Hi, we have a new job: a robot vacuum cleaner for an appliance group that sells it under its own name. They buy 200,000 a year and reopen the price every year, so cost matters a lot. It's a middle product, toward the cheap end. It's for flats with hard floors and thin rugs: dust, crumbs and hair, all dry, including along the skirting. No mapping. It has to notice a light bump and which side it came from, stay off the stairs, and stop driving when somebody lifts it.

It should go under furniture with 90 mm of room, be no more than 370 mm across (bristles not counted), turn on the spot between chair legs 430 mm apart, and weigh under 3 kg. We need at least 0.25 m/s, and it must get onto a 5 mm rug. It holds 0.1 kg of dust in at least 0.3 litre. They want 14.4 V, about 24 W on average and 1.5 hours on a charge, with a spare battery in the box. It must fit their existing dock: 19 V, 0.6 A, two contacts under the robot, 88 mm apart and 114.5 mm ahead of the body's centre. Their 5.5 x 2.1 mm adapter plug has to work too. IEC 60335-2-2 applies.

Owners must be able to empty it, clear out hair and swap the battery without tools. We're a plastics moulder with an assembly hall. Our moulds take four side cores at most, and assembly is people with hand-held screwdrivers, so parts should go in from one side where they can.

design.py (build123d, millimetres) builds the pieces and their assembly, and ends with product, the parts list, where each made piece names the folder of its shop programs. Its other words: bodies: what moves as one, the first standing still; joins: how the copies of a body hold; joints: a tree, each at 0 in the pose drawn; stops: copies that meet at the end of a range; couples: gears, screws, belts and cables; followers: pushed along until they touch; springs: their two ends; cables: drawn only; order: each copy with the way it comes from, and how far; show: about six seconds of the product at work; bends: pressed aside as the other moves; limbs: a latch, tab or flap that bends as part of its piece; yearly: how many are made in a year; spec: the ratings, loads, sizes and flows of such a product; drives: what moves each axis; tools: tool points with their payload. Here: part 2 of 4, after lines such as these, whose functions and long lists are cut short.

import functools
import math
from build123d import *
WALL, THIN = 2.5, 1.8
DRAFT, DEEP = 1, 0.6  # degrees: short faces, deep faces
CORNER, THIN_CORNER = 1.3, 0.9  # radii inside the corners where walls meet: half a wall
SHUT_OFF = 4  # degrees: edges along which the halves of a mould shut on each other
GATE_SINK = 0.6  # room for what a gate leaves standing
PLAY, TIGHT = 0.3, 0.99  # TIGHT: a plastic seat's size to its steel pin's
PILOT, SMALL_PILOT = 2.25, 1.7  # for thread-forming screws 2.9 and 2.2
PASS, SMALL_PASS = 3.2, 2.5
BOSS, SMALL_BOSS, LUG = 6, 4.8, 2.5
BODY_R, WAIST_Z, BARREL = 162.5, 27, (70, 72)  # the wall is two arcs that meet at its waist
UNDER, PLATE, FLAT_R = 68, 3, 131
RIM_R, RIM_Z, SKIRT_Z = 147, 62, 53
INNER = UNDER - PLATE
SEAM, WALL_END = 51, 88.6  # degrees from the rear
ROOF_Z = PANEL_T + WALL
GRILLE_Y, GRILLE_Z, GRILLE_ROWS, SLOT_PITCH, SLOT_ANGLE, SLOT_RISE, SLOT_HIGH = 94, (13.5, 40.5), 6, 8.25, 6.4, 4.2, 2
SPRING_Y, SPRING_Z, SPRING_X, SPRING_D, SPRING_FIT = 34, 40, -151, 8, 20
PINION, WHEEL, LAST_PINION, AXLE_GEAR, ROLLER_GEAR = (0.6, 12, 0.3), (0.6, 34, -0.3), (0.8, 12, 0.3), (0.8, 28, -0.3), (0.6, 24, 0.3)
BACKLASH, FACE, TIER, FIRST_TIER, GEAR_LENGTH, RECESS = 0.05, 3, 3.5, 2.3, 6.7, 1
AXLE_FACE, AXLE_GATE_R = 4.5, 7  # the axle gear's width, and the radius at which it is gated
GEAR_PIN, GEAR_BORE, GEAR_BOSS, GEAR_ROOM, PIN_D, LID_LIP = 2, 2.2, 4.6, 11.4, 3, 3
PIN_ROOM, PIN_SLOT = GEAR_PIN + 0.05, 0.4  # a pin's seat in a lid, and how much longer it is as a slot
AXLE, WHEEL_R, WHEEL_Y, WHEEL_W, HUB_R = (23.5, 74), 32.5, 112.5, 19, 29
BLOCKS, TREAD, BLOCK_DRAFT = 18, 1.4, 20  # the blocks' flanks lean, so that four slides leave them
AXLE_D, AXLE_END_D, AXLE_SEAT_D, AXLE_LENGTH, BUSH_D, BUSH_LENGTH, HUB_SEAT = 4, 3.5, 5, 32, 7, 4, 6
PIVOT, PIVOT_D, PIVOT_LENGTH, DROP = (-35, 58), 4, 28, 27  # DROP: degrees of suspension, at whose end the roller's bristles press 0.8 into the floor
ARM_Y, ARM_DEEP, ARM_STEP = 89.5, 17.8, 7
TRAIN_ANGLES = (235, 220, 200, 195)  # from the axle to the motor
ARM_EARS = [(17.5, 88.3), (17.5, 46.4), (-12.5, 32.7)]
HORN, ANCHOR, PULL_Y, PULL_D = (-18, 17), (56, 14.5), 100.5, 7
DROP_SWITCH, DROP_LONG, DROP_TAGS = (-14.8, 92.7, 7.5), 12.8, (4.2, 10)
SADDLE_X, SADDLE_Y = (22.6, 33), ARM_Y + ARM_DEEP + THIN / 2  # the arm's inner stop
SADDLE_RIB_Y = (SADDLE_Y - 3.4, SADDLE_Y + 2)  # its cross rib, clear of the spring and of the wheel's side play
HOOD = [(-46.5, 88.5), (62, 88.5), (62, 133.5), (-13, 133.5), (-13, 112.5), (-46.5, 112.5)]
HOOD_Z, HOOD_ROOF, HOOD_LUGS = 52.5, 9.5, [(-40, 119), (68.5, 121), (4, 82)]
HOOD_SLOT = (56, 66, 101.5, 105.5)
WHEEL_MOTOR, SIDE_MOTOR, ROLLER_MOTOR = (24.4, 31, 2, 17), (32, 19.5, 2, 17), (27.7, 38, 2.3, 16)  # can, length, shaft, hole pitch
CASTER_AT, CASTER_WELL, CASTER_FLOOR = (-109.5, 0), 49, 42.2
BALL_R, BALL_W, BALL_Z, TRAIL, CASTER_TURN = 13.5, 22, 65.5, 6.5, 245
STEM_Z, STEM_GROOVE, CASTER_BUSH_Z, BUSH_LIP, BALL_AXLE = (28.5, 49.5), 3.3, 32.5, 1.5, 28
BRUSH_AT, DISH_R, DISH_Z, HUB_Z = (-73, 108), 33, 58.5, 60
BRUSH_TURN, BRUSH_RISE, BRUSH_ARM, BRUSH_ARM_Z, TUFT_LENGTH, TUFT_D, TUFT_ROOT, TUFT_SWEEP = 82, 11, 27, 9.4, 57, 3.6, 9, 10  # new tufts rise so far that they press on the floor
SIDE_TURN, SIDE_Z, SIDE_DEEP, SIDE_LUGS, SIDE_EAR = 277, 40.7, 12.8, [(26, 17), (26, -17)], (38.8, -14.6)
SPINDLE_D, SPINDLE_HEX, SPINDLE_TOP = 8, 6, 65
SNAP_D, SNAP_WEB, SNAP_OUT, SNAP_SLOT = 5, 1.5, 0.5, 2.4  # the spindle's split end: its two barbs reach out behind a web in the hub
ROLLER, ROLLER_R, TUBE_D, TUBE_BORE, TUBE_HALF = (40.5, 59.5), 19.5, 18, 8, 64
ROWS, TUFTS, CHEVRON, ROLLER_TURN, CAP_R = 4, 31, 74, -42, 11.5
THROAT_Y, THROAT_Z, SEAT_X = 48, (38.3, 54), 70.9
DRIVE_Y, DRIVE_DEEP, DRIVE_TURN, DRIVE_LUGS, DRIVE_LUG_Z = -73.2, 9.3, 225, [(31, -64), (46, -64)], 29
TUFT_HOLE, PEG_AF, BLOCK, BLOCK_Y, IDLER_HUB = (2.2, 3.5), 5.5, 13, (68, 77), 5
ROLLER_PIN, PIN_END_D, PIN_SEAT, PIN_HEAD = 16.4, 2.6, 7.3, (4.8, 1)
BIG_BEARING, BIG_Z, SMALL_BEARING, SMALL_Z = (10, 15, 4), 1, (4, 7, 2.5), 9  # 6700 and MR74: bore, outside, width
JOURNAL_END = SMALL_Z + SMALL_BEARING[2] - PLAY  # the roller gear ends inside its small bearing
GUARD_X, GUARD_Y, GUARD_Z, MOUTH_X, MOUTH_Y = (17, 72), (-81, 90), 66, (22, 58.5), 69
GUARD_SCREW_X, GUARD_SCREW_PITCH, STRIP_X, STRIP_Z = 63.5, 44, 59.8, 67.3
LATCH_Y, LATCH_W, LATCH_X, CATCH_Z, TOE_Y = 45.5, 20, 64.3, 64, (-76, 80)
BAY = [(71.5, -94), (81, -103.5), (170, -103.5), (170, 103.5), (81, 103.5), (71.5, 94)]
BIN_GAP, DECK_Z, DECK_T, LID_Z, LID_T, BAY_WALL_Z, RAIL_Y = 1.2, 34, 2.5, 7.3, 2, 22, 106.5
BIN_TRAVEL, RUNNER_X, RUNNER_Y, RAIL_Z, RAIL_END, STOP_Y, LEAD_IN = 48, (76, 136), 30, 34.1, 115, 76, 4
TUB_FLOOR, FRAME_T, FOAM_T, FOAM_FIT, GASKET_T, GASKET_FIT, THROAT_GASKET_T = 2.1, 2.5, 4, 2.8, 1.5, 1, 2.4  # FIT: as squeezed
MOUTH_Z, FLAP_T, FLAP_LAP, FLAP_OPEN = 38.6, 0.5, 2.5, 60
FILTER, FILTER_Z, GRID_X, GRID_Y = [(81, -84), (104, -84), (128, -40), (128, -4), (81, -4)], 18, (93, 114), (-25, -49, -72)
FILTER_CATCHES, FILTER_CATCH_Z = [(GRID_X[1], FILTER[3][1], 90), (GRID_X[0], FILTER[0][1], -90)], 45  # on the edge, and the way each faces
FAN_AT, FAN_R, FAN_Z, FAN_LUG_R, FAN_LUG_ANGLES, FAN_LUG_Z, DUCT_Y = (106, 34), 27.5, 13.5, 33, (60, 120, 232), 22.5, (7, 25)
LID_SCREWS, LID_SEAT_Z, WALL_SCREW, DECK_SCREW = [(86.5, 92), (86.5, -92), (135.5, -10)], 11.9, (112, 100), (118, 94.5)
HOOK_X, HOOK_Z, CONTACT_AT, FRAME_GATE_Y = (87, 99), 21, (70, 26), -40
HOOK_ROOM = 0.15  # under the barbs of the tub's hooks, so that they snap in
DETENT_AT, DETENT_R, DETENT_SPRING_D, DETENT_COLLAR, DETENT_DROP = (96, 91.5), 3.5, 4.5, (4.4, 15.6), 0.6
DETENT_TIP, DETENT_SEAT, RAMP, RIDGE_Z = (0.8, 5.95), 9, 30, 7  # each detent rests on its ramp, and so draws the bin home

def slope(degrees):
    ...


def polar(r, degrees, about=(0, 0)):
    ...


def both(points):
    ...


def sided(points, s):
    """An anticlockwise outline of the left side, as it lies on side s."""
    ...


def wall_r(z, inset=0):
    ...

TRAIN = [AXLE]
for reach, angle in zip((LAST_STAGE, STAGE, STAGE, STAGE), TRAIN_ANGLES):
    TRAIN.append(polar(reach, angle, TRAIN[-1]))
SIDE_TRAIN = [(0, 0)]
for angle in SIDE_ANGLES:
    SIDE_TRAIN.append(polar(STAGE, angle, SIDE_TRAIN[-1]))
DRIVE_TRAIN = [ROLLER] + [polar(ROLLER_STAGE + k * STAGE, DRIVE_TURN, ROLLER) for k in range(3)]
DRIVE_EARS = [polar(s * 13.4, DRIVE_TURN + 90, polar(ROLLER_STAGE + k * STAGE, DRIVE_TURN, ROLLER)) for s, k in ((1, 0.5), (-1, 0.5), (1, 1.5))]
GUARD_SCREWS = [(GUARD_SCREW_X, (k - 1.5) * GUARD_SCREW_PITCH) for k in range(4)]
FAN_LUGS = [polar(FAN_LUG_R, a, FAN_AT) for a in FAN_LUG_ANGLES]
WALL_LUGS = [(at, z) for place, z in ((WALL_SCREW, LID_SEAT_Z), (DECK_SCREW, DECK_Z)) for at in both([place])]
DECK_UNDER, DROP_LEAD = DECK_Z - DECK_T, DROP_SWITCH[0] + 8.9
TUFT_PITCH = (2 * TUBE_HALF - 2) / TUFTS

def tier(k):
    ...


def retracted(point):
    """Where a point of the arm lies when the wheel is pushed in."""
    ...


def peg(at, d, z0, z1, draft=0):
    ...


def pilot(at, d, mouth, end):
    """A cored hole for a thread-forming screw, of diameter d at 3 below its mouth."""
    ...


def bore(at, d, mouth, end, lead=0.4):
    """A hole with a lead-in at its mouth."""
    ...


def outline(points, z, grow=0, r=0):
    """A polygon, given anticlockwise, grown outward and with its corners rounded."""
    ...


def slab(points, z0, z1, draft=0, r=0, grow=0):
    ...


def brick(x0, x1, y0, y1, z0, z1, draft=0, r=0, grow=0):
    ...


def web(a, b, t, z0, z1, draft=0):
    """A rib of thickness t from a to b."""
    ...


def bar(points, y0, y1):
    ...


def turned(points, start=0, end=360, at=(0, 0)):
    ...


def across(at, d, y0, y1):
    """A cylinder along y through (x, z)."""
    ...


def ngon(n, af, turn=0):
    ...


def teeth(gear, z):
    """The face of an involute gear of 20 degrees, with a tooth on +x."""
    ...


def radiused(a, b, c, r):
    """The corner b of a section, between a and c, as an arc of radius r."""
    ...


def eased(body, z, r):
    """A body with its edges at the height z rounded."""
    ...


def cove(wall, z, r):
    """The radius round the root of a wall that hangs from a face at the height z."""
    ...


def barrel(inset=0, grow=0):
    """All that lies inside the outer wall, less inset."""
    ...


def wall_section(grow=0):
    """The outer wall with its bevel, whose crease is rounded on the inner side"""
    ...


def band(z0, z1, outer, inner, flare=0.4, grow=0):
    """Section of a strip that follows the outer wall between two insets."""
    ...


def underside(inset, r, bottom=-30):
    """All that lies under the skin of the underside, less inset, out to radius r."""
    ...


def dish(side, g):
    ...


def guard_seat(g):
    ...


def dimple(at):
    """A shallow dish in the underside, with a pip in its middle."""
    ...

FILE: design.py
def make_roller_gear():
    (big, _, big_wide), (small, _, _) = BIG_BEARING, SMALL_BEARING
    shoulder, end = BIG_Z + big_wide, JOURNAL_END
    with BuildPart() as gear:
        extrude(teeth(ROLLER_GEAR, tier(1)), amount=FACE, dir=(0, 0, 1))
        add(turned([(0, 0), (big / 2 - 0.3, 0), (big / 2, 0.6), (big / 2, shoulder), (big / 2 + 0.6, shoulder), (big / 2 + 0.6, tier(1) + 1),
                    (small / 2 + 0.4, tier(1) + 1), (small / 2 + 0.4, SMALL_Z), (small / 2, SMALL_Z), (small / 2, end - 0.4), (small / 2 - 0.3, end), (0, end)]))
        add([slab(ngon(4, PEG_AF + 0.12), 0, 6.5, DEEP), slab(ngon(4, PEG_AF + 0.7), 0, 0.4, 45, 1)], mode=Mode.SUBTRACT)
    return gear.part


def gear_case(rooms, deep):
    """Outside and inside of a gear case round rooms (centre, radius, floor), open at the height deep."""
    outside = [peg(at, 2 * (r + THIN + deep * slope(DEEP)), deep, floor, DEEP) for at, r, floor in rooms]
    inside = [eased(peg(at, 2 * (r + deep * slope(DEEP)), deep, floor + THIN, DEEP), floor + THIN, THIN_CORNER) for at, r, floor in rooms]
    return outside, inside


def case_lid(rooms, deep, first=1):
    """The lid of such a case. A tapered lip locates it inside the rim, from the room first on, where no gear is in the way."""
    wide = lambda r: 2 * (r + deep * slope(DEEP))
    outside = [peg(at, wide(r) - 0.2, deep, deep - LID_LIP, 7) for at, r, _ in rooms[first:]]
    inside = [peg(at, wide(r) - 3.4, deep, deep - LID_LIP, -DRAFT) for at, r, _ in rooms[first:]] + [peg(rooms[first - 1][0], wide(rooms[first - 1][1]) + 1, deep, deep - LID_LIP, -DRAFT)]
    return [*(peg(at, wide(r) + 2 * THIN, deep, deep + THIN) for at, r, _ in rooms), *outside[0].fuse(*outside[1:]).cut(*inside).solids()]


def pin_slot(at, toward, mouth, end):
    """A pin's seat with a lead-in, drawn out along the line to another pin."""
    r, run = PIN_ROOM / 2, PIN_SLOT / 2
    side = [(r + 0.3, mouth), (r, mouth + 0.3), (r, end)]
    ends = [turned([(0, mouth), *side, (0, end)], a, a + 180, (0, y)) for a, y in ((0, run), (180, -run))]
    hole = bar(side + [(-x, z) for x, z in side[::-1]], -run, run).fuse(*ends)
    return Pos(*at) * Rot(0, 0, 90 + math.degrees(math.atan2(toward[1] - at[1], toward[0] - at[0]))) * hole


def pin_seats(pins, locating):
    """A lid's seats for the gears' pins (place, mouth, end): round at the locating pin, slots at the others."""
    return [bore(at, PIN_ROOM, mouth, end, 0.3) if at == locating else pin_slot(at, locating, mouth, end) for at, mouth, end in pins]


def pinion_keeper(at, deep):
    """A post of the lid that keeps the motor's pinion on its shaft."""
    return peg(at, 2.6, FIRST_TIER + FACE + 0.6, deep + 1, -DRAFT)


def motor_holes(at, motor, turn, screw):
    """Holes for a motor's boss and screws; the screws' heads have flat seats in the floor's radius."""
    screws = [polar(s * motor[3] / 2, turn + 90, at) for s in (1, -1)]
    return [peg(at, 6.7 if motor[2] == 2 else 10.2, -1, THIN + 1), *(hole for p in screws for hole in (peg(p, screw + 0.2, -1, THIN + 1), peg(p, screw + 2.8, THIN, THIN + 1, -DRAFT)))]


# ---------------------------------------------------------------- drive wheels. Arm and cover: x and y are the robot's x and z, z points outboard
ARM_ROOMS = [(TRAIN[0], GEAR_ROOM + 1.1, ARM_STEP), (TRAIN[1], GEAR_ROOM, ARM_STEP), (TRAIN[2], GEAR_ROOM, 0), (TRAIN[3], GEAR_ROOM, 0), (TRAIN[4], GEAR_ROOM + 0.4, 0)]
ARM_PINS = [(TRAIN[3], 1, 18), (TRAIN[2], 1, 18), (TRAIN[1], 6, 14)]  # place, foot, length; each pin stands in blind holes of arm and cover
BUSH_Z = ARM_STEP + 0.7


def pivot_bore():
    return [peg(PIVOT, PIVOT_D + 0.2, -0.7, 2.3), peg(PIVOT, PIVOT_D + 0.2, 2.3, ARM_DEEP, -DEEP)]


def make_right_arm():
    outside, inside = gear_case(ARM_ROOMS, ARM_DEEP)
    with BuildPart() as arm:
        add(outside + [peg(at, 6.4, ARM_DEEP, ARM_STEP, DEEP) for at in ARM_EARS])
        add([peg(PIVOT, 8.8, ARM_DEEP, -0.7, DEEP), web(PIVOT, TRAIN[4], 3, ARM_DEEP, 0, DEEP)])
        add([peg(TRAIN[1], 5, ARM_STEP + 1, 4.6, DRAFT), peg(AXLE, BUSH_D + 3.2, ARM_STEP + 1, BUSH_Z - 1.3, DRAFT)])
        # the horn that the spring pulls on; its peg works the drop switch
        add([slab([(HORN[0] - 3.2, HORN[1]), (HORN[0] + 3.2, HORN[1]), (HORN[0] + 7, HORN[1] + 19), (HORN[0] - 9, HORN[1] + 19)], ARM_DEEP, ARM_DEEP - 2.6), peg(HORN, 6.6, ARM_DEEP, ARM_DEEP - 2.6)])
        add(peg(HORN, 4.2, ARM_DEEP - 1, 1.9, DEEP))
        add(inside, mode=Mode.SUBTRACT)
        add([peg(at, GEAR_BOSS, FIRST_TIER + k * TIER + RECESS - 0.2, max(foot, 1), -DEEP) for k, (at, foot, _) in enumerate(ARM_PINS)])
        add(peg(AXLE, BUSH_D + 3, BUSH_Z + BUSH_LENGTH, ARM_STEP + 1))
        add([bore(at, GEAR_PIN * TIGHT, tier(k) + RECESS - 0.2, foot, 0.3) for k, (at, foot, _) in enumerate(ARM_PINS)], mode=Mode.SUBTRACT)
        add([bore(AXLE, BUSH_D - 0.06, BUSH_Z + BUSH_LENGTH, BUSH_Z), *pivot_bore()], mode=Mode.SUBTRACT)
        add([pilot(at, SMALL_PILOT, ARM_DEEP, ARM_STEP + THIN) for at in ARM_EARS] + motor_holes(TRAIN[4], WHEEL_MOTOR, TRAIN_ANGLES[3], 3), mode=Mode.SUBTRACT)
    return arm.part


def make_left_arm():
    with BuildPart() as arm:
        add(mirror(make_right_arm(), about=Plane.XY, mode=Mode.PRIVATE))
    return arm.part


def make_right_arm_cover():
    top, mouths = ARM_DEEP + THIN, (tier(0) + GEAR_LENGTH + 0.2, tier(1) + GEAR_LENGTH + 0.2, ARM_DEEP)
    with BuildPart() as cover:
        add(case_lid(ARM_ROOMS, ARM_DEEP) + [peg(at, 6.4, ARM_DEEP, top) for at in ARM_EARS])
        add([web(PIVOT, TRAIN[4], 6, ARM_DEEP, top), peg(PIVOT, 8.8, ARM_DEEP, HOOD[4][1] - ARM_Y - 0.4, DRAFT), peg(AXLE, BUSH_D + 4, ARM_DEEP, ARM_DEEP + BUSH_LENGTH + 1.4, DRAFT)])
        add([peg(at, GEAR_BOSS, z, ARM_DEEP + 1, -DEEP) for (at, _, _), z in zip(ARM_PINS[:2], mouths)])
        add([peg(at, 6.4, ARM_DEEP + 1, foot + length + 1.4, 20) for at, foot, length in ARM_PINS] + [pinion_keeper(TRAIN[4], ARM_DEEP)])
        add(pin_seats([(at, z, foot + length + 0.2) for (at, foot, length), z in zip(ARM_PINS, mouths)], TRAIN[1]) + [peg(at, SMALL_PASS, 0, 30) for at in ARM_EARS], mode=Mode.SUBTRACT)
        add([bore(AXLE, BUSH_D - 0.06, ARM_DEEP, ARM_DEEP + BUSH_LENGTH), peg(AXLE, AXLE_D + 0.6, 0, 30), peg(PIVOT, PIVOT_D + 0.2, 0, 30)], mode=Mode.SUBTRACT)
        groove = [(AXLE_GATE_R + r, ARM_DEEP + z) for r, z in ((-1.5, 0), (-1.1, GATE_SINK), (1.1, GATE_SINK), (1.5, 0))]
        add(turned(groove, at=AXLE), mode=Mode.SUBTRACT)  # the axle gear's gate runs in it
    return cover.part


def make_left_arm_cover():
    with BuildPart() as cover:
        add(mirror(make_right_arm_cover(), about=Plane.XY, mode=Mode.PRIVATE))
    return cover.part


def gear_seat():
    """Where the axle's gear sits, measured from its inner end."""
    return [z - BUSH_Z - 0.3 for z in (tier(3) - 0.85, tier(3) + FACE + 1.7)]


def axle_profile():
    """Knurled on a collar for the gear, and on its end for the hub. That end is stepped down, so that its knurl passes the bush."""
    r, end, seat, step, (a, b) = AXLE_D / 2, AXLE_END_D / 2, AXLE_SEAT_D / 2, WHEEL_Y + HUB_SEAT - ARM_Y - BUSH_Z - 0.3, gear_seat()
    return [(0, 0), (r - 0.4, 0), (r, 0.4), (r, a), (seat - 0.3, a), (seat, a + 0.3), (seat, b), (r, b), (r, step - 0.5), (end, step), (end, AXLE_LENGTH - 0.4), (end - 0.4, AXLE_LENGTH), (0, AXLE_LENGTH)]


def make_axle():
    with BuildPart() as axle:
        add(turned(axle_profile()))
    return axle.part


def make_pivot_pin():  # knurled in the housing's outer wall
    return dowel(PIVOT_D, PIVOT_LENGTH)


def make_wheel_hub():
    brim, middle = (HUB_R - 2.1, 0), (0, WHEEL_W - 1.8)
    with BuildPart() as hub:
        add(turned([(0, WHEEL_W + 0.7), (16, WHEEL_W + 0.52, "arc"), (HUB_R, WHEEL_W), (HUB_R + 0.6, WHEEL_W - 0.4), (HUB_R + 0.6, WHEEL_W - 1), (HUB_R, WHEEL_W - 1), (HUB_R - 0.3, 0), brim, *radiused(brim, (HUB_R - 2.5, WHEEL_W - 2.2), middle, CORNER), middle]))
        add([peg((0, 0), 9, 1.5, WHEEL_W - 1, -DRAFT), *(web(polar(3, a), polar(HUB_R - 1.5, a), 1.1, 9, WHEEL_W - 1, -DRAFT) for a in range(0, 360, 60))])
        add([bore((0, 0), AXLE_END_D - 0.04, HUB_SEAT - 0.3, ARM_Y + BUSH_Z + 0.3 + AXLE_LENGTH - WHEEL_Y), peg((0, 0), AXLE_D + 0.4, HUB_SEAT - 0.3, 0, -DRAFT), peg((0, 0), 4, WHEEL_W + 1, WHEEL_W + 0.1, 20)], mode=Mode.SUBTRACT)
    return hub.part


def make_tyre():
    wide, pitch, root = WHEEL_W - 1, 360 / BLOCKS, WHEEL_R - TREAD - 0.6
    half = lambda r: WHEEL_R * slope(0.25 * pitch) + (WHEEL_R - r) * slope(BLOCK_DRAFT - 0.25 * pitch)
    plan = [(root, -half(root)), (WHEEL_R + 1, -half(WHEEL_R + 1)), (WHEEL_R + 1, half(WHEEL_R + 1)), (root, half(root))]
    with BuildPart() as tyre:
        with BuildSketch(Plane.XZ):
            Polygon((HUB_R - 0.3, 0), (WHEEL_R - TREAD, 0), (WHEEL_R - TREAD, wide), (HUB_R, wide), align=None)
        revolve(axis=Axis.Z)
        for row in range(3):
            z0, z1 = row * wide / 3 + 0.05 * (row > 0), (row + 1) * wide / 3 - 0.05 * (row < 2)
            block = slab(plan, z0, z1) & peg((0, 0), 2 * WHEEL_R, z0, z1)
            add([Rot(0, 0, (k + row / 2 + 0.25) * pitch) * block for k in range(BLOCKS)])
    return tyre.part


def motor_window(y0, y1):
    """The way of the wheel motor through the inner wall of its housing, and the hole for the drop switch's lead."""
    (x0, z0), (x1, z1), r, lead = TRAIN[4], retracted(TRAIN[4]), WHEEL_MOTOR[0] / 2 + 0.9, DROP_LEAD
    return [across((x0, z0), 2 * r, y0, y1), across((x1, z1), 2 * r, y0, y1), across(((x0 + x1) / 2, (z0 + z1) / 2 - 0.4), 2 * r, y0, y1),
            bar([(x0, z0 - r), (x0 + 11, z0 - r), (x0 + r + 6.5, z0 - 5.5), (x0 + r + 6.5, UNDER), (x0 - 7, UNDER), (x0 - 7, z0)], y0, y1), bar([(lead - 1.4, 10.8), (lead + 1.4, 10.8), (lead + 1.4, 19), (lead - 1.4, 19)], y0, y1)]


def housing_hollow():
    return eased(slab(HOOD, HOOD_ROOF, UNDER, -DEEP, 2.5, (HOOD_ROOF - HOOD_Z) * slope(DEEP)), HOOD_ROOF, THIN_CORNER)


def switch_pocket():
    x, y, z = DROP_SWITCH
    return brick(x, x + 6.5, y - 2.9, y + 2.9, z, z + DROP_LONG, -DEEP)


def under_ledge(low):
    """The post of the switch's ledge and the room before it, down to low. They taper as the mould's halves shut."""
    x, y, z = DROP_SWITCH
    return brick(x + 1, x + 5.5, y - 5, y - 1.8, z + DROP_LONG, low, -SHUT_OFF)


def make_left_housing():
    x, y, z = DROP_SWITCH
    stop, stop_r = retracted(AXLE), ARM_ROOMS[0][1] + THIN + ARM_DEEP * slope(DEEP)
    with BuildPart() as housing:
        add(slab(HOOD, HOOD_Z, INNER, DEEP, 2.5, 2))
        add(underside(PLATE + 0.5, RIM_R - WALL - 0.5), mode=Mode.INTERSECT)
        add([dish(1, WALL + PLAY), guard_seat(WALL + PLAY), brick(40, 70, 128, 140, HOOD_Z, UNDER, -DRAFT), brick(ROLLER[0] - 12, ROLLER[0] + 12, 80, 92, 62, UNDER, -DRAFT)], mode=Mode.SUBTRACT)
        add([slab(HOOD, HOOD_Z, HOOD_ROOF - 2, DEEP, 2.5, 2), brick(HOOD[1][0] + 0.2, HOOD[1][0] + 1.8, HOOD_SLOT[2] + 0.2, HOOD_SLOT[3] - 0.2, HOOD_Z, UNDER - 2, DEEP)])
        add([solid for at in HOOD_LUGS for solid in (peg(at, 8, HOOD_Z, HOOD_Z - LUG), web(at, (at[0], 100) if at[0] < 60 else (50, at[1]), 8, HOOD_Z, HOOD_Z - LUG))])
        add(brick(HOOD[0][0] - 1.6, HOOD[0][0] + 2.9, HOOD[0][1] - 4, HOOD[0][1] - 0.2, HOOD_Z, HOOD_ROOF + 6, DEEP, 1))  # stiffens the pivot's ear beside the motor's window
        add(housing_hollow(), mode=Mode.SUBTRACT)
        # spring post, the saddle that stops the arm right under its axle, and the pocket of the drop switch
        add([peg((ANCHOR[0], PULL_Y), 4.2, HOOD_ROOF - 1, ANCHOR[1] + 7, DEEP), web((ANCHOR[0], PULL_Y), (HOOD[1][0], PULL_Y), 1.6, HOOD_ROOF - 1, ANCHOR[1] - 1.5, DRAFT)])
        saddle = [brick(*SADDLE_X, SADDLE_Y - 1.2, SADDLE_Y + 1.2, stop[1] - stop_r + 2.5, HOOD_ROOF - 1, -DEEP), brick(stop[0] - 1, stop[0] + 1, *SADDLE_RIB_Y, stop[1] - stop_r + 1, HOOD_ROOF - 1, -DEEP)]
        add([rib - across(stop, 2 * stop_r, 90, 120) for rib in saddle])
        add([brick(x - 1.5, x + 8.1, y - 4.6, y + 4.4, z + 1, z + 4.9), brick(x + 6.3, x + 8.1, y - 4.6, y + 4.3, z + 1, z + DROP_LONG, DEEP)])
        add(switch_pocket(), mode=Mode.SUBTRACT)
        add([brick(x + 1, x + 5.5, y - 5.6, y - 1.8, z + DROP_LONG, z + DROP_LONG + 1.6, DRAFT), under_ledge(z)])  # its ledge
        add([under_ledge(z - 1) & brick(x - 1, x + 8, y - 2.9, y, z + DROP_LONG, z - 1, -DEEP), brick(x - 1.8, x + 1, y - 1.7, y + 1.7, z - 1, z + 6), brick(x + 6, x + 10, y - 0.8, y + 0.8, z - 1, HOOD_ROOF), brick(x + 6, x + 10, y - 0.8, y + 0.8, HOOD_ROOF, z + DROP_LONG + 1, -DEEP)], mode=Mode.SUBTRACT)
        add(brick(HORN[0] + 1, ANCHOR[0] - 1.8, PULL_Y - PULL_D / 2 - 0.2, PULL_Y + PULL_D / 2 + 0.2, z - 1, HOOD_ROOF), mode=Mode.SUBTRACT)  # the spring is hooked in through this slot
        add([*motor_window(80, HOOD[0][1] + 1), across(PIVOT, PIVOT_D - 0.06, 80, 120), *(peg(at, PASS, HOOD_Z, HOOD_Z - 3) for at in HOOD_LUGS)], mode=Mode.SUBTRACT)
    return housing.part


def make_right_housing():
    with BuildPart() as housing:
        add(mirror(make_left_housing(), about=Plane.XZ, mode=Mode.PRIVATE))
    return housing.part


def coil(outer, wire, length):
    with BuildPart() as spring:
        with BuildSketch():
            Circle(outer / 2)
            Circle(outer / 2 - wire, mode=Mode.SUBTRACT)
        extrude(amount=length)
    return spring.part


PULL_ANGLE = math.degrees(math.atan2(ANCHOR[1] - HORN[1], ANCHOR[0] - HORN[0]))
PULL_FIT = math.dist(HORN, ANCHOR) - 4.1
DETENT_FIT = DECK_UNDER - DETENT_SEAT
PULL_WIRE, BUMPER_WIRE, DETENT_WIRE = 0.8, 0.6, 0.5


def make_wheel_spring():
    return coil(PULL_D, PULL_WIRE, PULL_FIT)


def make_bumper_spring():
    return coil(SPRING_D, BUMPER_WIRE, SPRING_FIT)


def make_detent_spring():
    return coil(DETENT_SPRING_D, DETENT_WIRE, DETENT_FIT)


# ---------------------------------------------------------------- caster: the stem is the z axis, the ball trails toward +x
def ball_pocket(g):
    return brick(TRAIL - BALL_R - 0.9, TRAIL + BALL_R + 0.9, -BALL_W / 2 - 0.4, BALL_W / 2 + 0.4, BALL_Z - BALL_R - 0.8 - g, BALL_Z + 5, -DEEP, 6.5, g)


def make_caster_turret():
    deck, foot, r = BALL_Z - 3, CASTER_BUSH_Z + 10.3, CASTER_WELL / 2 - 1.4
    floor, hem, under, within = BALL_Z - BALL_R - 0.8, (r - 1.7, deck - 13), (0, deck - 2), peg((0, 0), 2 * r - 1, deck - 1, 0, DRAFT)
    with BuildPart() as turret:
        add([ball_pocket(THIN) & within, cove(ball_pocket(THIN), under[1], THIN_CORNER) & within])
        add(turned([(0, deck), (r - 1, deck), (r, deck - 1), (r - 0.2, hem[1]), hem, *radiused(hem, (r - 1.9, under[1]), under, THIN_CORNER), under]))
        add(peg((0, 0), 8.4, foot, BALL_Z - BALL_R - 1, -DRAFT))
        add([(bar([(TRAIL - 5, deck - 1), (TRAIL + 5, deck - 1), (TRAIL + 3.2, BALL_Z + 0.8), (TRAIL, BALL_Z + 3.3, "arc"), (TRAIL - 3.2, BALL_Z + 0.8)], 0, s * 20) & brick(-20, 20, -14.6, 14.6, deck - 1, 75, 2)) for s in (1, -1)])
        add(eased(ball_pocket(0), floor, THIN_CORNER) & eased(peg((0, 0), 2 * r - 3.4, 75, floor, DEEP), floor, THIN_CORNER), mode=Mode.SUBTRACT)
        add([across((TRAIL, BALL_Z), PIN_D * TIGHT, -20, 20), peg((0, 0), AXLE_D * TIGHT, foot, STEM_Z[1])], mode=Mode.SUBTRACT)
    return turret.part


def make_ball_half():
    half = BALL_W / 2
    on = lambda r, z: (math.sqrt(r * r - z * z), z)
    with BuildPart() as ball:
        add(turned([(1.6, 0), (3.1, 0), (3.3, half - 2), on(BALL_R - 2.6, half - 2), (*on(BALL_R - 2.6, 4), "arc"), (BALL_R - 2.6, 0), (BALL_R, 0), (*on(BALL_R, 5), "arc"), on(BALL_R, half), (1.6, half)]))
        add(peg((BALL_R - 1.3, 0), 1.2, 0, -1.2, 5))  # peg and hole locate the two halves
        add(peg((1.3 - BALL_R, 0), 1.3, -1, 1.4), mode=Mode.SUBTRACT)
    return ball.part


def make_caster_axle():  # knurled in one of the turret's ears
    return dowel(PIN_D, BALL_AXLE)


def make_caster_stem():  # knurled in the turret
    with BuildPart() as stem:
        Cylinder(AXLE_D / 2, STEM_Z[1] - STEM_Z[0], align=(Align.CENTER, Align.CENTER, Align.MIN))
        chamfer(stem.edges().filter_by(GeomType.CIRCLE), 0.4)
        add(turned([(1.6, STEM_GROOVE), (3, STEM_GROOVE), (3, STEM_GROOVE + 0.65), (1.6, STEM_GROOVE + 0.65)]), mode=Mode.SUBTRACT)  # its grip ring closes into this groove
    return stem.part


# ---------------------------------------------------------------- side brushes: the spindle is the z axis, the motor lies toward +x
SIDE_ROOMS = [(at, GEAR_ROOM + 0.3 * (k == 3), 0) for k, at in enumerate(SIDE_TRAIN)]
SIDE_PINS = [(SIDE_TRAIN[2], 0, 14), (SIDE_TRAIN[1], 0, 14), (SIDE_TRAIN[0], 0, 12)]


def side_lugs(z0, z1):
    return [solid for at in SIDE_LUGS for solid in (peg(at, 7.4, z0, z1), web(at, (at[0], 0), 7.4, z0, z1))]

def make_side_gear_case():
    outside, inside = gear_case(SIDE_ROOMS, SIDE_DEEP)
    tops = [tier(k) + RECESS * (k < 2) - 0.2 for k in range(3)]
    with BuildPart() as case:
        add([*outside, *side_lugs(SIDE_DEEP, SIDE_DEEP - LUG), peg(SIDE_EAR, 5.4, SIDE_DEEP, 4.5, DRAFT), *(peg(at, 6, 1, -1.2, 20) for at, _, _ in SIDE_PINS[1:])])
        add(inside, mode=Mode.SUBTRACT)
        add([peg(at, GEAR_BOSS, z, 1, -DEEP) for (at, _, _), z in zip(SIDE_PINS, tops)])
        add([hole for at, foot, _ in SIDE_PINS for hole in (peg(at, GEAR_PIN * TIGHT, foot, 2 * GEAR_PIN), peg(at, GEAR_PIN + 0.1, 2 * GEAR_PIN, SIDE_DEEP, -DRAFT))], mode=Mode.SUBTRACT)
        add([peg(at, GEAR_PIN + 0.8, z, z - 0.5, 45) for (at, _, _), z in zip(SIDE_PINS, tops)], mode=Mode.SUBTRACT)
        add(motor_holes(SIDE_TRAIN[3], SIDE_MOTOR, 0, 2.5), mode=Mode.SUBTRACT)
        add([pilot(SIDE_EAR, SMALL_PILOT, SIDE_DEEP, 6), *(peg(at, PASS, 0, 20) for at in SIDE_LUGS)], mode=Mode.SUBTRACT)
    return case.part


def make_side_gear_lid():
    top = SIDE_DEEP + THIN
    with BuildPart() as lid:
        add([*case_lid(SIDE_ROOMS, SIDE_DEEP), *side_lugs(SIDE_DEEP, top), peg(SIDE_EAR, 5.4, SIDE_DEEP, top), peg((0, 0), SPINDLE_D + 4, SIDE_DEEP, DISH_Z - SIDE_Z + 0.5, DEEP)])
        add([peg(SIDE_PINS[0][0], GEAR_BOSS, FIRST_TIER + GEAR_LENGTH + 0.2, top, -DEEP), *(peg(at, 5, SIDE_DEEP + 1, top + 0.6, 20) for at, _, _ in SIDE_PINS[:2]), pinion_keeper(SIDE_TRAIN[3], SIDE_DEEP)])
        add(pin_seats([(at, z, 14.1) for (at, _, _), z in zip(SIDE_PINS, (tier(0) + GEAR_LENGTH + 0.2, SIDE_DEEP))], SIDE_TRAIN[1]), mode=Mode.SUBTRACT)
        add([peg((0, 0), SPINDLE_D + 0.25, SIDE_DEEP, 30, DEEP), peg((0, 0), SPINDLE_D + 1, SIDE_DEEP, SIDE_DEEP + 0.5, 45), peg(SIDE_EAR, SMALL_PASS, 0, 30), *(peg(at, PASS, 0, 30) for at in SIDE_LUGS)], mode=Mode.SUBTRACT)
    return lid.part


def tuft_plane(k):
    """At the end of the hub's k-th arm, z along the tuft."""
    return Plane(Rot(0, 0, 120 * k) * Pos(BRUSH_ARM, 0, BRUSH_ARM_Z) * Rot(0, 90 - BRUSH_RISE, 0))


def brush_arm_side():
    """An arm of the hub, seen from the side: first its lower edge, from the hub outward."""
    end = lambda up, back=0: polar(-back, BRUSH_RISE, polar(up, 90 + BRUSH_RISE, (BRUSH_ARM, BRUSH_ARM_Z)))
    return [(14.5, 0), end(-2.9, 10), end(-2.9), end(2.9), end(2.9, 12), (5, 9.4), (5, 0)]


def make_brush_hub(drilled=True):
    socket = SPINDLE_TOP - HUB_Z
    with BuildPart() as hub:
        add(turned([(0, 0), (15.5, 0), (15.3, 1.5), (12, 5.8, "arc"), (6, 9.3), (0, 9.3)]))
        add([Rot(0, 0, 120 * k) * (bar(brush_arm_side(), -6, 6) & slab([(4, -5.5), (16, -4), (30, -3.9), (30, 3.9), (16, 4), (4, 5.5)], 0, 14, 5)) for k in range(3)])
        add([Rot(0, 0, 120 * k + 60) * (bar([(5, 3), (13, 3), (12.4, 7.6), (11, 8.8), (5, 9.2)], -6, 6) & slab([(4, -4.5), (13.2, -1.2), (13.2, 1.2), (4, 4.5)], 3, 10, 4)) for k in range(3)])  # lobes between the arms
        add(turned([(5.6, 0), (5.8, 5.6), (12, 2.2), (12.9, 0)]), mode=Mode.SUBTRACT)
        add([slab(ngon(6, SPINDLE_HEX + 0.1), 0, socket, DEEP), peg((0, 0), SNAP_D + 0.2, 0, 12), peg((0, 0), 6.6, socket + SNAP_WEB, 12, -8)], mode=Mode.SUBTRACT)
        if drilled:
            add([tuft_plane(k) * peg((0, 0), TUFT_D, 1, -TUFT_ROOT) for k in range(3)], mode=Mode.SUBTRACT)
    return hub.part


def make_tuft():
    with BuildPart() as tuft:
        add(peg((0, 0), TUFT_D, 0.5, 0.2 - TUFT_ROOT))
        for k in range(-3, 4):  # strands that fan out and trail behind the arm
            x, stations = 0.62 * (-1) ** k, [(0.2, 0.45, 0.9), (TUFT_LENGTH / 2, 0.8, 0.75), (TUFT_LENGTH - abs(k), 1.75, 0.55)]
            middles = [(k * fan + TUFT_SWEEP * (z / TUFT_LENGTH) ** 1.7, z, h) for z, fan, h in stations]
            add(Solid.make_loft([outline([(x - 0.9, y - h), (x + 0.9, y - h), (x + 0.9, y + h), (x - 0.9, y + h)], z) for y, z, h in middles], ruled=True))
    return tuft.part


# ---------------------------------------------------------------- roller: its axis is z, which points to the driven end
def tuft_planes():
    """Where the roller's tufts stand, row by row: z points outward, y along the roller."""
    places = [(k - (TUFTS - 1) / 2) * TUFT_PITCH for k in range(TUFTS)]
    ways = [(polar(1, 360 / ROWS * row - CHEVRON * abs(z) / TUBE_HALF), z) for row in range(ROWS) for z in places]
    return [Plane((x * TUBE_D / 2, y * TUBE_D / 2, z), x_dir=(-y, x, 0), z_dir=(x, y, 0)) for (x, y), z in ways]


def make_roller_tube():
    with BuildPart() as tube:
        with BuildSketch():
            Circle(TUBE_D / 2)
            Circle(TUBE_BORE / 2, mode=Mode.SUBTRACT)
        extrude(amount=TUBE_HALF, both=True)
        add([plane * peg((0, 0), TUFT_HOLE[0], 1, -TUFT_HOLE[1]) for plane in tuft_planes()], mode=Mode.SUBTRACT)
    return tube.part


def make_roller_tuft():
    """Bristles folded round a wire anchor and driven into their hole; they fan out to their neighbours."""
    d, deep = TUFT_HOLE[0] + 0.04, TUFT_HOLE[1]
    fan = [(0.05, 1.2, 1.2, 0.9), (3, 1.1, TUFT_PITCH / 2 - 0.25, 0.6), (ROLLER_R - 0.1 - TUBE_D / 2, 1.5, TUFT_PITCH / 2 - 0.05, 0.5)]
    with BuildPart() as tuft:
        add(peg((0, 0), d, 0.5, -deep))
        add(Solid.make_loft([outline([(-t, -h), (t, -h), (t, h), (-t, h)], z, 0, r) for z, t, h, r in fan], ruled=True))
    return tuft.part


def roller_cap(core):
    """A flange that keeps hair from the bearings, and a plug for the tube, cored up to the height core."""
    r = TUBE_BORE / 2
    return turned([(0, 2), (CAP_R, 2), (CAP_R, 0), (r - 0.02, 0), (r - 0.13, -9), (r - 0.6, -10), (1.9, -10), (1.9 - (core + 10) * slope(DRAFT), core), (0, core)])


def make_drive_cap():
    neck = -DRIVE_Y - TUBE_HALF - 0.3
    with BuildPart() as cap:
        add([roller_cap(0), peg((0, 0), 8.6, 1, neck, DEEP), slab(ngon(4, PEG_AF), neck, neck + 4.8, DEEP), slab(ngon(4, PEG_AF - 0.1), neck + 4.8, neck + 5.3, 40)])
        add(peg((0, 0), 3.2, -1, neck + 3.3, DRAFT), mode=Mode.SUBTRACT)
    return cap.part


def make_idle_cap():
    neck = BLOCK_Y[0] - TUBE_HALF - 0.3
    with BuildPart() as cap:
        add([roller_cap(neck - PIN_SEAT - 1.5), peg((0, 0), 6.4, 1, neck)])
        add(bore((0, 0), PIN_END_D * TIGHT, neck, neck - PIN_SEAT, 0.3), mode=Mode.SUBTRACT)
    return cap.part


def roller_pin_profile():
    """Its thin end is knurled in the idle cap, and its head keeps the bearing block on."""
    r, end, head, neck = PIN_D / 2, PIN_END_D / 2, PIN_HEAD[0] / 2, ROLLER_PIN - PIN_HEAD[1]
    return [(0, 0), (end - 0.3, 0), (end, 0.3), (end, PIN_SEAT - 0.2), (r, PIN_SEAT + 0.1), (r, neck), (head, neck), (head, ROLLER_PIN - 0.3), (head - 0.3, ROLLER_PIN), (0, ROLLER_PIN)]


def make_roller_pin():
    with BuildPart() as pin:
        add(turned(roller_pin_profile()))
    return pin.part


def make_bearing_block():
    long = BLOCK_Y[1] - BLOCK_Y[0]
    with BuildPart() as block:
        add(slab(ngon(4, BLOCK), 0, long, DEEP, 1.5))
        add(slab(ngon(4, BLOCK - 3), 0, long - 2, DRAFT, 1), mode=Mode.SUBTRACT)
        add(peg((0, 0), 6.8, 0, long - 1, -DRAFT))
        add([bore((0, 0), PIN_D + 0.2, 0, long), peg((0, 0), PIN_HEAD[0] + 0.4, long, long - PIN_HEAD[1] - 0.4)], mode=Mode.SUBTRACT)
    return block.part


# The roller's gear case: x and y are the robot's x and z, z points outboard
DRIVE_ROOMS = [(DRIVE_TRAIN[0], 8.5, 0), *((at, GEAR_ROOM, 0) for at in DRIVE_TRAIN[1:])]
DRIVE_PINS = [(DRIVE_TRAIN[2], 1, 10), (DRIVE_TRAIN[1], 1, 10)]
DRIVE_BRACKET = [(18.5, DRIVE_LUG_Z - LUG), (50.5, DRIVE_LUG_Z - LUG), (50.5, DRIVE_LUG_Z + 1), (38.5, DRIVE_LUG_Z + 17), (18.5, DRIVE_LUG_Z + 10)]


def drive_lug():
    return brick(DRIVE_LUGS[0][0] - 4.5, DRIVE_LUGS[1][0] + 4.5, DRIVE_LUG_Z - LUG, DRIVE_LUG_Z, 0, -14, DEEP)


def drive_lug_holes(z0, z1):
    return [across((x, DRIVE_Y - y), PASS, z0, z1) for x, y in DRIVE_LUGS]


def make_roller_gear_case():
    outside, inside = gear_case(DRIVE_ROOMS, DRIVE_DEEP)
    low = DRIVE_LUG_Z - LUG
    tops, (_, seat, wide) = (tier(0) + RECESS - 0.2, tier(1) + FACE - IDLER_HUB - 0.2), BIG_BEARING
    with BuildPart() as case:
        add(outside + [peg(at, 5.6, DRIVE_DEEP, 0, DEEP) for at in DRIVE_EARS])
        add([slab(DRIVE_BRACKET, 2.6, 0), drive_lug()])
        # over the bracket the walls are drafted the other way
        walls = [*((at, 2 * (r + THIN + DRIVE_DEEP * slope(DEEP))) for at, r, _ in DRIVE_ROOMS[1:3]), (DRIVE_EARS[0], 5.6)]
        add([peg(at, d + 0.5, 1, DRIVE_DEEP, DRAFT) & slab(DRIVE_BRACKET, 1, DRIVE_DEEP, -SHUT_OFF, grow=0.1) for at, d in walls])
        add(inside, mode=Mode.SUBTRACT)
        add([peg(at, GEAR_BOSS, z, 1, -DEEP) for (at, _, _), z in zip(DRIVE_PINS, tops)] + [peg(ROLLER, seat + 3.4, BIG_Z + wide, 1)])
        add([bore(at, GEAR_PIN * TIGHT, z, foot, 0.3) for (at, foot, _), z in zip(DRIVE_PINS, tops)] + motor_holes(DRIVE_TRAIN[3], ROLLER_MOTOR, DRIVE_TURN, 2.5), mode=Mode.SUBTRACT)
        add([bore(ROLLER, seat - 0.04, BIG_Z + wide, BIG_Z), peg(ROLLER, seat - 2.4, -1, 3), *(pilot(at, SMALL_PILOT, DRIVE_DEEP, 1.5) for at in DRIVE_EARS), *drive_lug_holes(low - 1, DRIVE_LUG_Z + 1)], mode=Mode.SUBTRACT)
    return case.part


def make_roller_gear_lid():
    top, (_, seat, wide), mouths = DRIVE_DEEP + THIN, SMALL_BEARING, (DRIVE_DEEP, tier(1) + FACE + 0.2)
    floor = JOURNAL_END + GATE_SINK  # clear of the gate in the end of the roller gear
    with BuildPart() as lid:
        add(case_lid(DRIVE_ROOMS, DRIVE_DEEP, 2) + [peg(at, 5.6, DRIVE_DEEP, top) for at in DRIVE_EARS])
        add([peg(DRIVE_PINS[1][0], GEAR_BOSS, mouths[1], top), pinion_keeper(DRIVE_TRAIN[3], DRIVE_DEEP), *(peg(at, 5.6, DRIVE_DEEP + 1, foot + length + 1.2, 20) for at, foot, length in DRIVE_PINS)])
        add([peg(ROLLER, seat + 3.4, DRIVE_DEEP + 1, floor + 1, 10)])
        add(pin_seats([(at, z, foot + length + 0.1) for (at, foot, length), z in zip(DRIVE_PINS, mouths)], DRIVE_TRAIN[1]) + [peg(at, SMALL_PASS, 0, 30) for at in DRIVE_EARS], mode=Mode.SUBTRACT)
        add([bore(ROLLER, seat - 0.03, DRIVE_DEEP, SMALL_Z + wide, 0.3), peg(ROLLER, seat - 1.4, DRIVE_DEEP, floor)], mode=Mode.SUBTRACT)
    return lid.part


# ---------------------------------------------------------------- brush guard
def guard_crown(g, low):
    """The guard seen from the side, g inside its face."""
    (x0, x1), (m0, m1) = GUARD_X, MOUTH_X
    return bar([(x0 - 1, low), (x1 + 1, low), (x1 + 1, 70.2 - g), (m1, 70.5 - g), (ROLLER[0], 72.4 - g, "arc"), (m0, 70 - g), (x0 - 1, 68.4 - g)], -100, 100)


# A U spring: its tip has 2.7 of travel, which draws the barb back 1.1; the barb catches 0.75 deep.
LATCH = [(63.2, 69), (63.4, 56.6), (64.2, 55.6), (67.2, 55.6), (68, 56.6), (68.1, CATCH_Z - 3.2), (69.2, CATCH_Z - 0.8), (69.2, CATCH_Z - 0.15), (68.1, CATCH_Z - 0.15),
         (68, 70.2), (67.05, 70.2), (66.8, 56.9), (64.55, 56.9), (LATCH_X, 69)]


def guard_mouth():
    return brick(*MOUTH_X, -MOUTH_Y, MOUTH_Y, GUARD_Z - 0.1, 80, -DRAFT)


def latch_gaps():
    return [brick(LATCH_X, GUARD_X[1] + 1, s * LATCH_Y - LATCH_W / 2 - 2.5, s * LATCH_Y + LATCH_W / 2 + 2.5, GUARD_Z - 1, 75, -SHUT_OFF, grow=-PLAY) for s in (1, -1)]


def latch_plan(s):
    """A latch narrows toward its bend"""
    return brick(55, 80, s * LATCH_Y - LATCH_W / 2, s * LATCH_Y + LATCH_W / 2, 70.5, 50, SHUT_OFF)


def make_guard():
    (x0, x1), (m0, m1), (x, z) = GUARD_X, MOUTH_X, ROLLER
    with BuildPart() as guard:
        add(brick(*GUARD_X, *GUARD_Y, GUARD_Z, 75, 8, 1.5) & guard_crown(0, GUARD_Z))
        add(brick(m0 + 0.5, x1 - 2, GUARD_Y[0] + 2, GUARD_Y[1] - 2, GUARD_Z, 75, 8, 1) & guard_crown(2, GUARD_Z - 1), mode=Mode.SUBTRACT)
        add([brick(m0, m1, s * (MOUTH_Y - 1), s * (MOUTH_Y + 1.7), GUARD_Z, 72, -DRAFT) & guard_crown(1, GUARD_Z) for s in (1, -1)])
        # ribs that hold the bearing block down and in
        add([brick(x - 5, x + 5, MOUTH_Y + 1, BLOCK_Y[1] + 1.9, z + BLOCK / 2 + 0.1, 71, -DRAFT) - brick(x - 3.4, x + 3.4, MOUTH_Y + 2, BLOCK_Y[1], 60, 70.2, DRAFT), brick(x - 5, x + 5, BLOCK_Y[1] + 0.3, BLOCK_Y[1] + 1.9, z + 1, 67, -DRAFT)])
        add([guard_mouth(), across(ROLLER, 21, GUARD_Y[0] - 1, DRIVE_Y + 0.4), *latch_gaps()], mode=Mode.SUBTRACT)
        add([bar(LATCH, -100, 100) & latch_plan(s) for s in (1, -1)])
        add([bar([(x0 - 3, INNER - 1.8), (x0 + 2.6, INNER - 2), (x0 + 2.7, GUARD_Z + 1), (x0 + 0.15, GUARD_Z + 1), (x0, INNER - 0.15), (x0 - 3, INNER - 0.3)], y - 3.5, y + 3.5) for y in TOE_Y])
        add([peg(at, 5.4, STRIP_Z, 69.5) for at in GUARD_SCREWS])
        add([solid for at in GUARD_SCREWS for solid in (peg(at, SMALL_PASS, 60, 75), peg(at, 4.8, STRIP_Z + 1.5, 75, -5))], mode=Mode.SUBTRACT)
    return guard.part


SCRAPER = [(63, STRIP_Z), (63, STRIP_Z + 1.2), (58.3, STRIP_Z + 1.2), (58, 70.9), (52.2, 78), (51.5, 77.4), (57.1, 70.4), (58.3, STRIP_Z)]


def make_scraper():
    with BuildPart() as scraper:
        add([bar(SCRAPER, 0.6 - MOUTH_Y, MOUTH_Y - 0.6), *(brick(62, 68.2, y - 4.5, y + 4.5, STRIP_Z, STRIP_Z + 1.2) for _, y in GUARD_SCREWS[1:3])])
        add([peg(at, 5.6, 60, 69) for at in GUARD_SCREWS], mode=Mode.SUBTRACT)
    return scraper.part


def make_clamp_strip():
    with BuildPart() as strip:
        add([brick(STRIP_X, 63, 0.6 - MOUTH_Y, MOUTH_Y - 0.6, STRIP_Z, STRIP_Z - 2.4), *(peg(at, 5.2, STRIP_Z, STRIP_Z - 6.2, DRAFT) for at in GUARD_SCREWS)])
        add([pilot(at, SMALL_PILOT, STRIP_Z, STRIP_Z - 7) for at in GUARD_SCREWS], mode=Mode.SUBTRACT)
    return strip.part


# ---------------------------------------------------------------- dust bin
def bin_plan(inset, z0, z1, draft=0):
    """The bin in plan, inset from its rim, with that size at z0."""
    gap = BIN_GAP - (UNDER - DECK_Z) * slope(DEEP)
    return (slab(BAY, z0, z1, draft, grow=-gap - inset) & peg((0, 0), 2 * (RIM_R + 0.2 - inset), z0, z1, draft)).solid()


BIN_Y = BAY[3][1] - BIN_GAP + (UNDER - DECK_Z) * slope(DEEP)  # half the width at the rim
BIN_X = BAY[0][0] + BAY[3][1] - BIN_Y  # the front face at the rim


def finger_recess(g):
    outer = peg((0, 0), 2 * (RIM_R - 3.2 + g), UNDER + 1, 50, DRAFT)
    return [(brick(x, 160, -y, y, UNDER + 1, z - g, 5, 3, g) & outer).solid() for x, y, z in ((126, 25.5, UNDER - 3.5), (134, 24, UNDER - 10))]


def tub_hollow():
    room, (shallow, deep) = (bin_plan(2, DECK_Z - 1, UNDER, DEEP) & underside(TUB_FLOOR, RIM_R + 3)).solid(), finger_recess(2)
    corners = room.edges().filter_by(lambda edge: edge.center().Z > DECK_Z and abs(math.hypot(*tuple(edge @ 0.5)[:2]) - FLAT_R) > 0.01)
    step, floor = (recess.bounding_box().min.Z for recess in (shallow, deep))
    at_wall = brick(RIM_R - 12, RIM_R, -25, 25, floor, floor - 2) - eased(peg((0, 0), 2 * (RIM_R - 1.75), DECK_Z - 1, floor, DEEP), floor, CORNER)
    return room.fillet(CORNER, corners).cut(shallow, deep, at_wall, cove(shallow, UNDER - TUB_FLOOR, CORNER), cove(deep, step, CORNER))


def tub_mouth(reach):
    return Plane.YZ * brick(-THROAT_Y, THROAT_Y, MOUTH_Z, THROAT_Z[1], BIN_X + 3, reach, -DRAFT, 1)


def make_dust_tub():
    tip = HOOK_Z - 5.5
    hook = [(BIN_Y - 1.4, DECK_Z + 1), (BIN_Y - 1.1, HOOK_Z - 2), (BIN_Y - 0.8, tip), (BIN_Y - 0.25, tip), (BIN_Y + 1, HOOK_Z - 1), (BIN_Y + 1, HOOK_Z), (BIN_Y + 0.2, HOOK_Z), (BIN_Y - 0.03, DECK_Z + 1)]
    edge = [((DECK_Z - z) * slope(SHUT_OFF) + point, z) for z, point in ((DECK_Z + 1, 0), (HOOK_Z - 1, 0), (tip, 1))]  # the hook tapers as the mould's halves shut
    pointed = [(HOOK_X[0] + inset, z) for inset, z in edge] + [(HOOK_X[1] - inset, z) for inset, z in edge[::-1]]
    with BuildPart() as tub:
        add(bin_plan(0, DECK_Z, UNDER + 1, DEEP) & underside(0, RIM_R + 3))
        add([tub_hollow(), tub_mouth(BIN_X - 1)], mode=Mode.SUBTRACT)
        add([eased(step, step.bounding_box().min.Z, CORNER) for step in finger_recess(0)] + [dimple(at) for at in both([(79.5, 80.5)])], mode=Mode.SUBTRACT)
        add([(Rot(0, 0, s * 90) * bar(hook, 0, -s * RIM_R)) & bar(pointed, 0, s * RIM_R) for s in (1, -1)])
    return tub.part


def make_inlet_flap():
    """Glued along the lintel inside the tub's mouth: the air draws it open, and it shuts on the dust."""
    with BuildPart() as flap:
        with BuildSketch():
            RectangleRounded(2 * (THROAT_Y + FLAP_LAP), THROAT_Z[1] + FLAP_LAP - DECK_Z - PLAY, 1, align=(Align.CENTER, Align.MIN))
        extrude(amount=FLAP_T)
    return flap.part


def filter_pocket(g):
    return slab(FILTER, DECK_Z + 0.5, FILTER_Z - g, DRAFT, 3, 0.45 + g)


def frame_gate_relief():
    """Room beside the filter's pocket for the gate's vestige on the filter frame"""
    return brick(FILTER[0][0] - 0.5 - GATE_SINK, FILTER[0][0] + 1, FRAME_GATE_Y - 2.5, FRAME_GATE_Y + 2.5, DECK_Z - 1.8, DECK_Z + 0.5, -DRAFT)


def contact_window(x0, x1):
    return Plane.YZ * brick(CONTACT_AT[0] - 6.1, CONTACT_AT[0] + 6.1, CONTACT_AT[1] - 3.1, CONTACT_AT[1] + 3.1, x0, x1)


def hook_mouths():
    """Chamfers that lead the tub's hooks into their slots."""
    return [brick(HOOK_X[0] - 0.3, HOOK_X[1] + 0.3, s * (BIN_Y - 1.2), s * (BIN_Y + 0.21), DECK_Z - 1, DECK_Z, -45) for s in (1, -1)]


def at_catches(shape):
    """A shape at each catch of the filter frame, with x outward from the filter's edge."""
    return [Pos(x, y) * Rot(0, 0, way) * shape for x, y, way in FILTER_CATCHES]


def catch_windows(reach):
    return at_catches(Plane.YZ * brick(-5.4, 5.4, FILTER_CATCH_Z - 3.2, FILTER_CATCH_Z, 0, reach))


def make_fan_deck():
    rim, (x, y) = LID_Z + LID_T + GASKET_FIT, DECK_SCREW
    ear = [(BIN_X + 1, 80), (x + 4, 80), (x + 4, y + 2.5), (RAIL_END - 2, RAIL_Y), (BIN_X + 1 + LEAD_IN, RAIL_Y), (BIN_X + 1, RAIL_Y - LEAD_IN)]
    wall, pocket = bin_plan(2.7, DECK_UNDER + 1, rim, DEEP), (filter_pocket(2) & brick(0, 200, -200, 200, 0, DECK_Z - 1)).solid()
    with BuildPart() as deck:
        add([wall, cove(wall, DECK_UNDER, THIN_CORNER)])
        add(eased(bin_plan(5, DECK_UNDER, rim - 1, -DEEP), DECK_UNDER, THIN_CORNER), mode=Mode.SUBTRACT)
        add([bin_plan(0, DECK_UNDER, DECK_Z), *(slab(sided(ear, s), DECK_UNDER, DECK_Z, r=1) for s in (1, -1))])
        add(bin_plan(2.25, DECK_Z, DECK_Z + 2.5, 3) - bin_plan(3.6, DECK_Z + 3, DECK_Z - 1, 2) - brick(70, 78, -THROAT_Y, THROAT_Y, DECK_Z - 1, DECK_Z + 3, grow=FLAP_LAP + 0.5))
        add(at_catches(brick(0.45, 2.25, -8, 8, DECK_Z - 0.5, FILTER_CATCH_Z + 2.5, DEEP)))
        add([pocket, cove(pocket, DECK_UNDER, THIN_CORNER)])
        add([peg(at, BOSS, FAN_LUG_Z, DECK_Z - 1, -DRAFT) for at in FAN_LUGS] + [peg(at, BOSS, LID_SEAT_Z, DECK_Z - 1, -DEEP) for at in LID_SCREWS])
        add([brick(HOOK_X[0] - 0.2, HOOK_X[1] + 0.2, s * (BIN_Y + 0.2), s * (BIN_Y + 1.9), DECK_UNDER + 1, HOOK_Z + HOOK_ROOM, DEEP) for s in (1, -1)])  # the tub's hooks catch over these
        add([peg(at, 2.8, 14, DECK_Z - 1, -DEEP) for at in both([DETENT_AT])])
        add([filter_pocket(0), frame_gate_relief(), slab(FILTER, FILTER_Z + 1, FILTER_Z - 3, 0, 5, -2.5), contact_window(70, 78), *catch_windows(3), *hook_mouths(), *(peg(at, SMALL_PASS, DECK_UNDER, DECK_Z) for at in both([DECK_SCREW]))], mode=Mode.SUBTRACT)
        add(brick(135, 150, DUCT_Y[0] - 0.2, DUCT_Y[1] + 0.2, DECK_UNDER, 0, -DEEP), mode=Mode.SUBTRACT)
        add([brick(HOOK_X[0] - 0.3, HOOK_X[1] + 0.3, s * (BIN_Y - 2.2), s * (BIN_Y + 0.21), DECK_UNDER - THIN_CORNER, DECK_Z + 0.01) for s in (1, -1)], mode=Mode.SUBTRACT)
        add([pilot(at, PILOT, z, DECK_UNDER + 0.5) for places, z in ((FAN_LUGS, FAN_LUG_Z), (LID_SCREWS, LID_SEAT_Z)) for at in places], mode=Mode.SUBTRACT)
    return deck.part


def lid_wells(g):
    return [peg(at, 6.2 + 2 * g, LID_Z - 1 + 2 * min(g, 1), LID_SEAT_Z - 1.8 + g, DRAFT) for at in LID_SCREWS + both([WALL_SCREW])]


def make_bin_lid():
    top, (nose, tail), side, sole, seat = LID_Z + LID_T, RUNNER_X, RUNNER_Y - 0.2, ROOF_Z + 0.2, DETENT_COLLAR[1] - DETENT_DROP
    runner = [(nose, side - 4.5), (nose + 6, side - 1.4), (tail, side - 1.4), (tail, side), (nose + 5.7, side), (nose, side - 3)]
    bevel = [(nose, top), (nose, sole + 0.8), (nose + 2, sole), (tail, sole), (tail, top)]
    with BuildPart() as lid:
        add([bin_plan(2.7, LID_Z, top), *(brick(SEAT_X + 0.2, 78, y - 6, y + 6, LID_Z, top) for y in (-STOP_Y, STOP_Y))])
        add([solid for x, y in both([WALL_SCREW]) for solid in (peg((x, y), 10, LID_Z, top), web((x, y), (x - 10, y * 0.88), 10, LID_Z, top))])
        add([slab(sided(runner, s), LID_Z + 0.5, ROOF_Z, DRAFT) & bar(bevel, 0, s * 50) for s in (1, -1)])  # their pointed noses find the top shell's rails
        add([*lid_wells(THIN), *(peg(at, 2 * DETENT_R + 3.2, top - 1, seat, DRAFT) for at in both([DETENT_AT]))])
        add(bin_plan(3.3, top - 1, FAN_Z - 0.2, DRAFT) - bin_plan(5, FAN_Z, top - 2, DRAFT) & brick(135, 150, *DUCT_Y, top - 1, FAN_Z, DRAFT))
        add([*lid_wells(0), *(peg(at, 2 * DETENT_R + more, seat, z, draft) for at in both([DETENT_AT]) for more, z, draft in ((0.3, 0, DEEP), (0.9, seat - 0.5, 45))), *(peg(at, PASS, 0, 20) for at in LID_SCREWS), *(peg(at, SMALL_PASS, 0, 20) for at in both([WALL_SCREW]))], mode=Mode.SUBTRACT)
    return lid.part


def grille_recess(g):
    return ((Plane.YZ * brick(-GRILLE_Y, GRILLE_Y, *GRILLE_Z, 120, 170, -DEEP, 9, g - 0.2)) & turned(band(GRILLE_Z[0] - 4, GRILLE_Z[1] + 4, -3, 0.7 + g, 0), -45, 45)).solid()


def make_rear_wall():
    slots = []
    for row in range(GRILLE_ROWS):
        z, count = WAIST_Z + ((GRILLE_ROWS - 1) / 2 - row) * SLOT_RISE, 8 + row % 2
        end = 33 if row in (0, GRILLE_ROWS - 1) else 34.4
        for k in range(count):
            mid = (k - (count - 1) / 2) * SLOT_PITCH
            y0, y1 = (polar(wall_r(z), max(-end, min(end, mid + s * SLOT_ANGLE / 2)))[1] for s in (-1, 1))
            slots.append(Plane.YZ * brick(y0, y1, z - SLOT_HIGH / 2, z + SLOT_HIGH / 2, 125, 170, r=0.9))
    with BuildPart() as wall:
        for (x, y), z in WALL_LUGS:  # two screws hold it to the lid and two to the deck
            add([peg((x, y), SMALL_BOSS, z, z + 8), Plane.YZ * brick(y - SMALL_BOSS / 2, y + SMALL_BOSS / 2, z, z + 8, x, 135, -DEEP)])
        add(barrel(1), mode=Mode.INTERSECT)
        add(turned(wall_section(), 0.15 - SEAM, SEAM - 0.15))
        add(grille_recess(0), mode=Mode.SUBTRACT)
        add([*slots, *(peg(at, SMALL_PILOT, z - 1, z + 9) for at, z in WALL_LUGS)], mode=Mode.SUBTRACT)
    return wall.part


def make_bin_detent():
    (flat, z), (r, collar), side, hollow = DETENT_TIP, DETENT_COLLAR, DETENT_R - 0.08, DETENT_SPRING_D / 2 + 0.1
    with BuildPart() as detent:
        with BuildSketch(Plane.XZ):
            Polygon((0, z), (flat, z), (side, z + (side - flat) * slope(RAMP)), (DETENT_R, collar), (r, collar), (r, collar + 1.3), (hollow + 0.1, collar + 1.3), (hollow, DETENT_SEAT), (0, DETENT_SEAT), align=None)
        revolve(axis=Axis.Z)
    return detent.part


def make_filter_frame():
    z = FILTER_CATCH_Z
    arm = [(-1.4, DECK_Z - 1), (0.15, DECK_Z - 1), (0.28, z - 2.8), (1.2, z - 0.6), (1.2, z), (0.28, z), (0.15, z + 8), (-1, z + 8)]
    with BuildPart() as frame:
        add(slab(FILTER, DECK_Z, DECK_Z - FRAME_T, DRAFT, 3, 0.2))
        add(slab(FILTER, DECK_Z + 1, DECK_Z - 3, 0, 5, -2.5), mode=Mode.SUBTRACT)
        ribs = [brick(x - 1.5, x + 1.5, -90, 0, DECK_Z, DECK_Z - FRAME_T) for x in GRID_X] + [brick(70, 140, y - 1.5, y + 1.5, DECK_Z, DECK_Z - FRAME_T) for y in GRID_Y]
        add([rib & slab(FILTER, DECK_Z + 1, DECK_Z - 3, 0, 3, -1) for rib in ribs])
        # two arms snap into the deck; pinched together, they are its grip
        add(at_catches(bar(arm, -6, 6) & brick(-4, 4, -5, 5, DECK_Z - 1, z + 8, SHUT_OFF)))
    return frame.part


def make_filter_foam():
    with BuildPart() as foam:
        extrude(Face(outline(FILTER, 0, 1, 3)), amount=FOAM_T, dir=(0, 0, 1))  # oversize, to seal against its pocket
    return foam.part


def make_pleated_filter():
    high, pitch = DECK_Z - FRAME_T - FOAM_FIT - FILTER_Z, 5
    folds = [(FILTER[0][0] - pitch + k * pitch / 2, 0.6 + (high - 1.6) * (k % 2)) for k in range(25)]
    with BuildPart() as cartridge:
        add(slab(FILTER, 0, high, 0, 3) - slab(FILTER, -1, high + 1, 0, 3, -1.5))
        add(bar(folds + [(x, z + 0.8) for x, z in folds[::-1]], -90, 0) & slab(FILTER, 0, high, 0, 3, -0.7))
    return cartridge.part


def make_throat_gasket():
    with BuildPart() as gasket:
        with BuildSketch():
            RectangleRounded(2 * THROAT_Y + 9, THROAT_Z[1] - DECK_Z + 7, 2)
            with Locations((0, -0.1)):
                RectangleRounded(2 * THROAT_Y + 1, THROAT_Z[1] - DECK_Z + 0.4, 1, mode=Mode.SUBTRACT)
        extrude(amount=THROAT_GASKET_T)
    return gasket.part
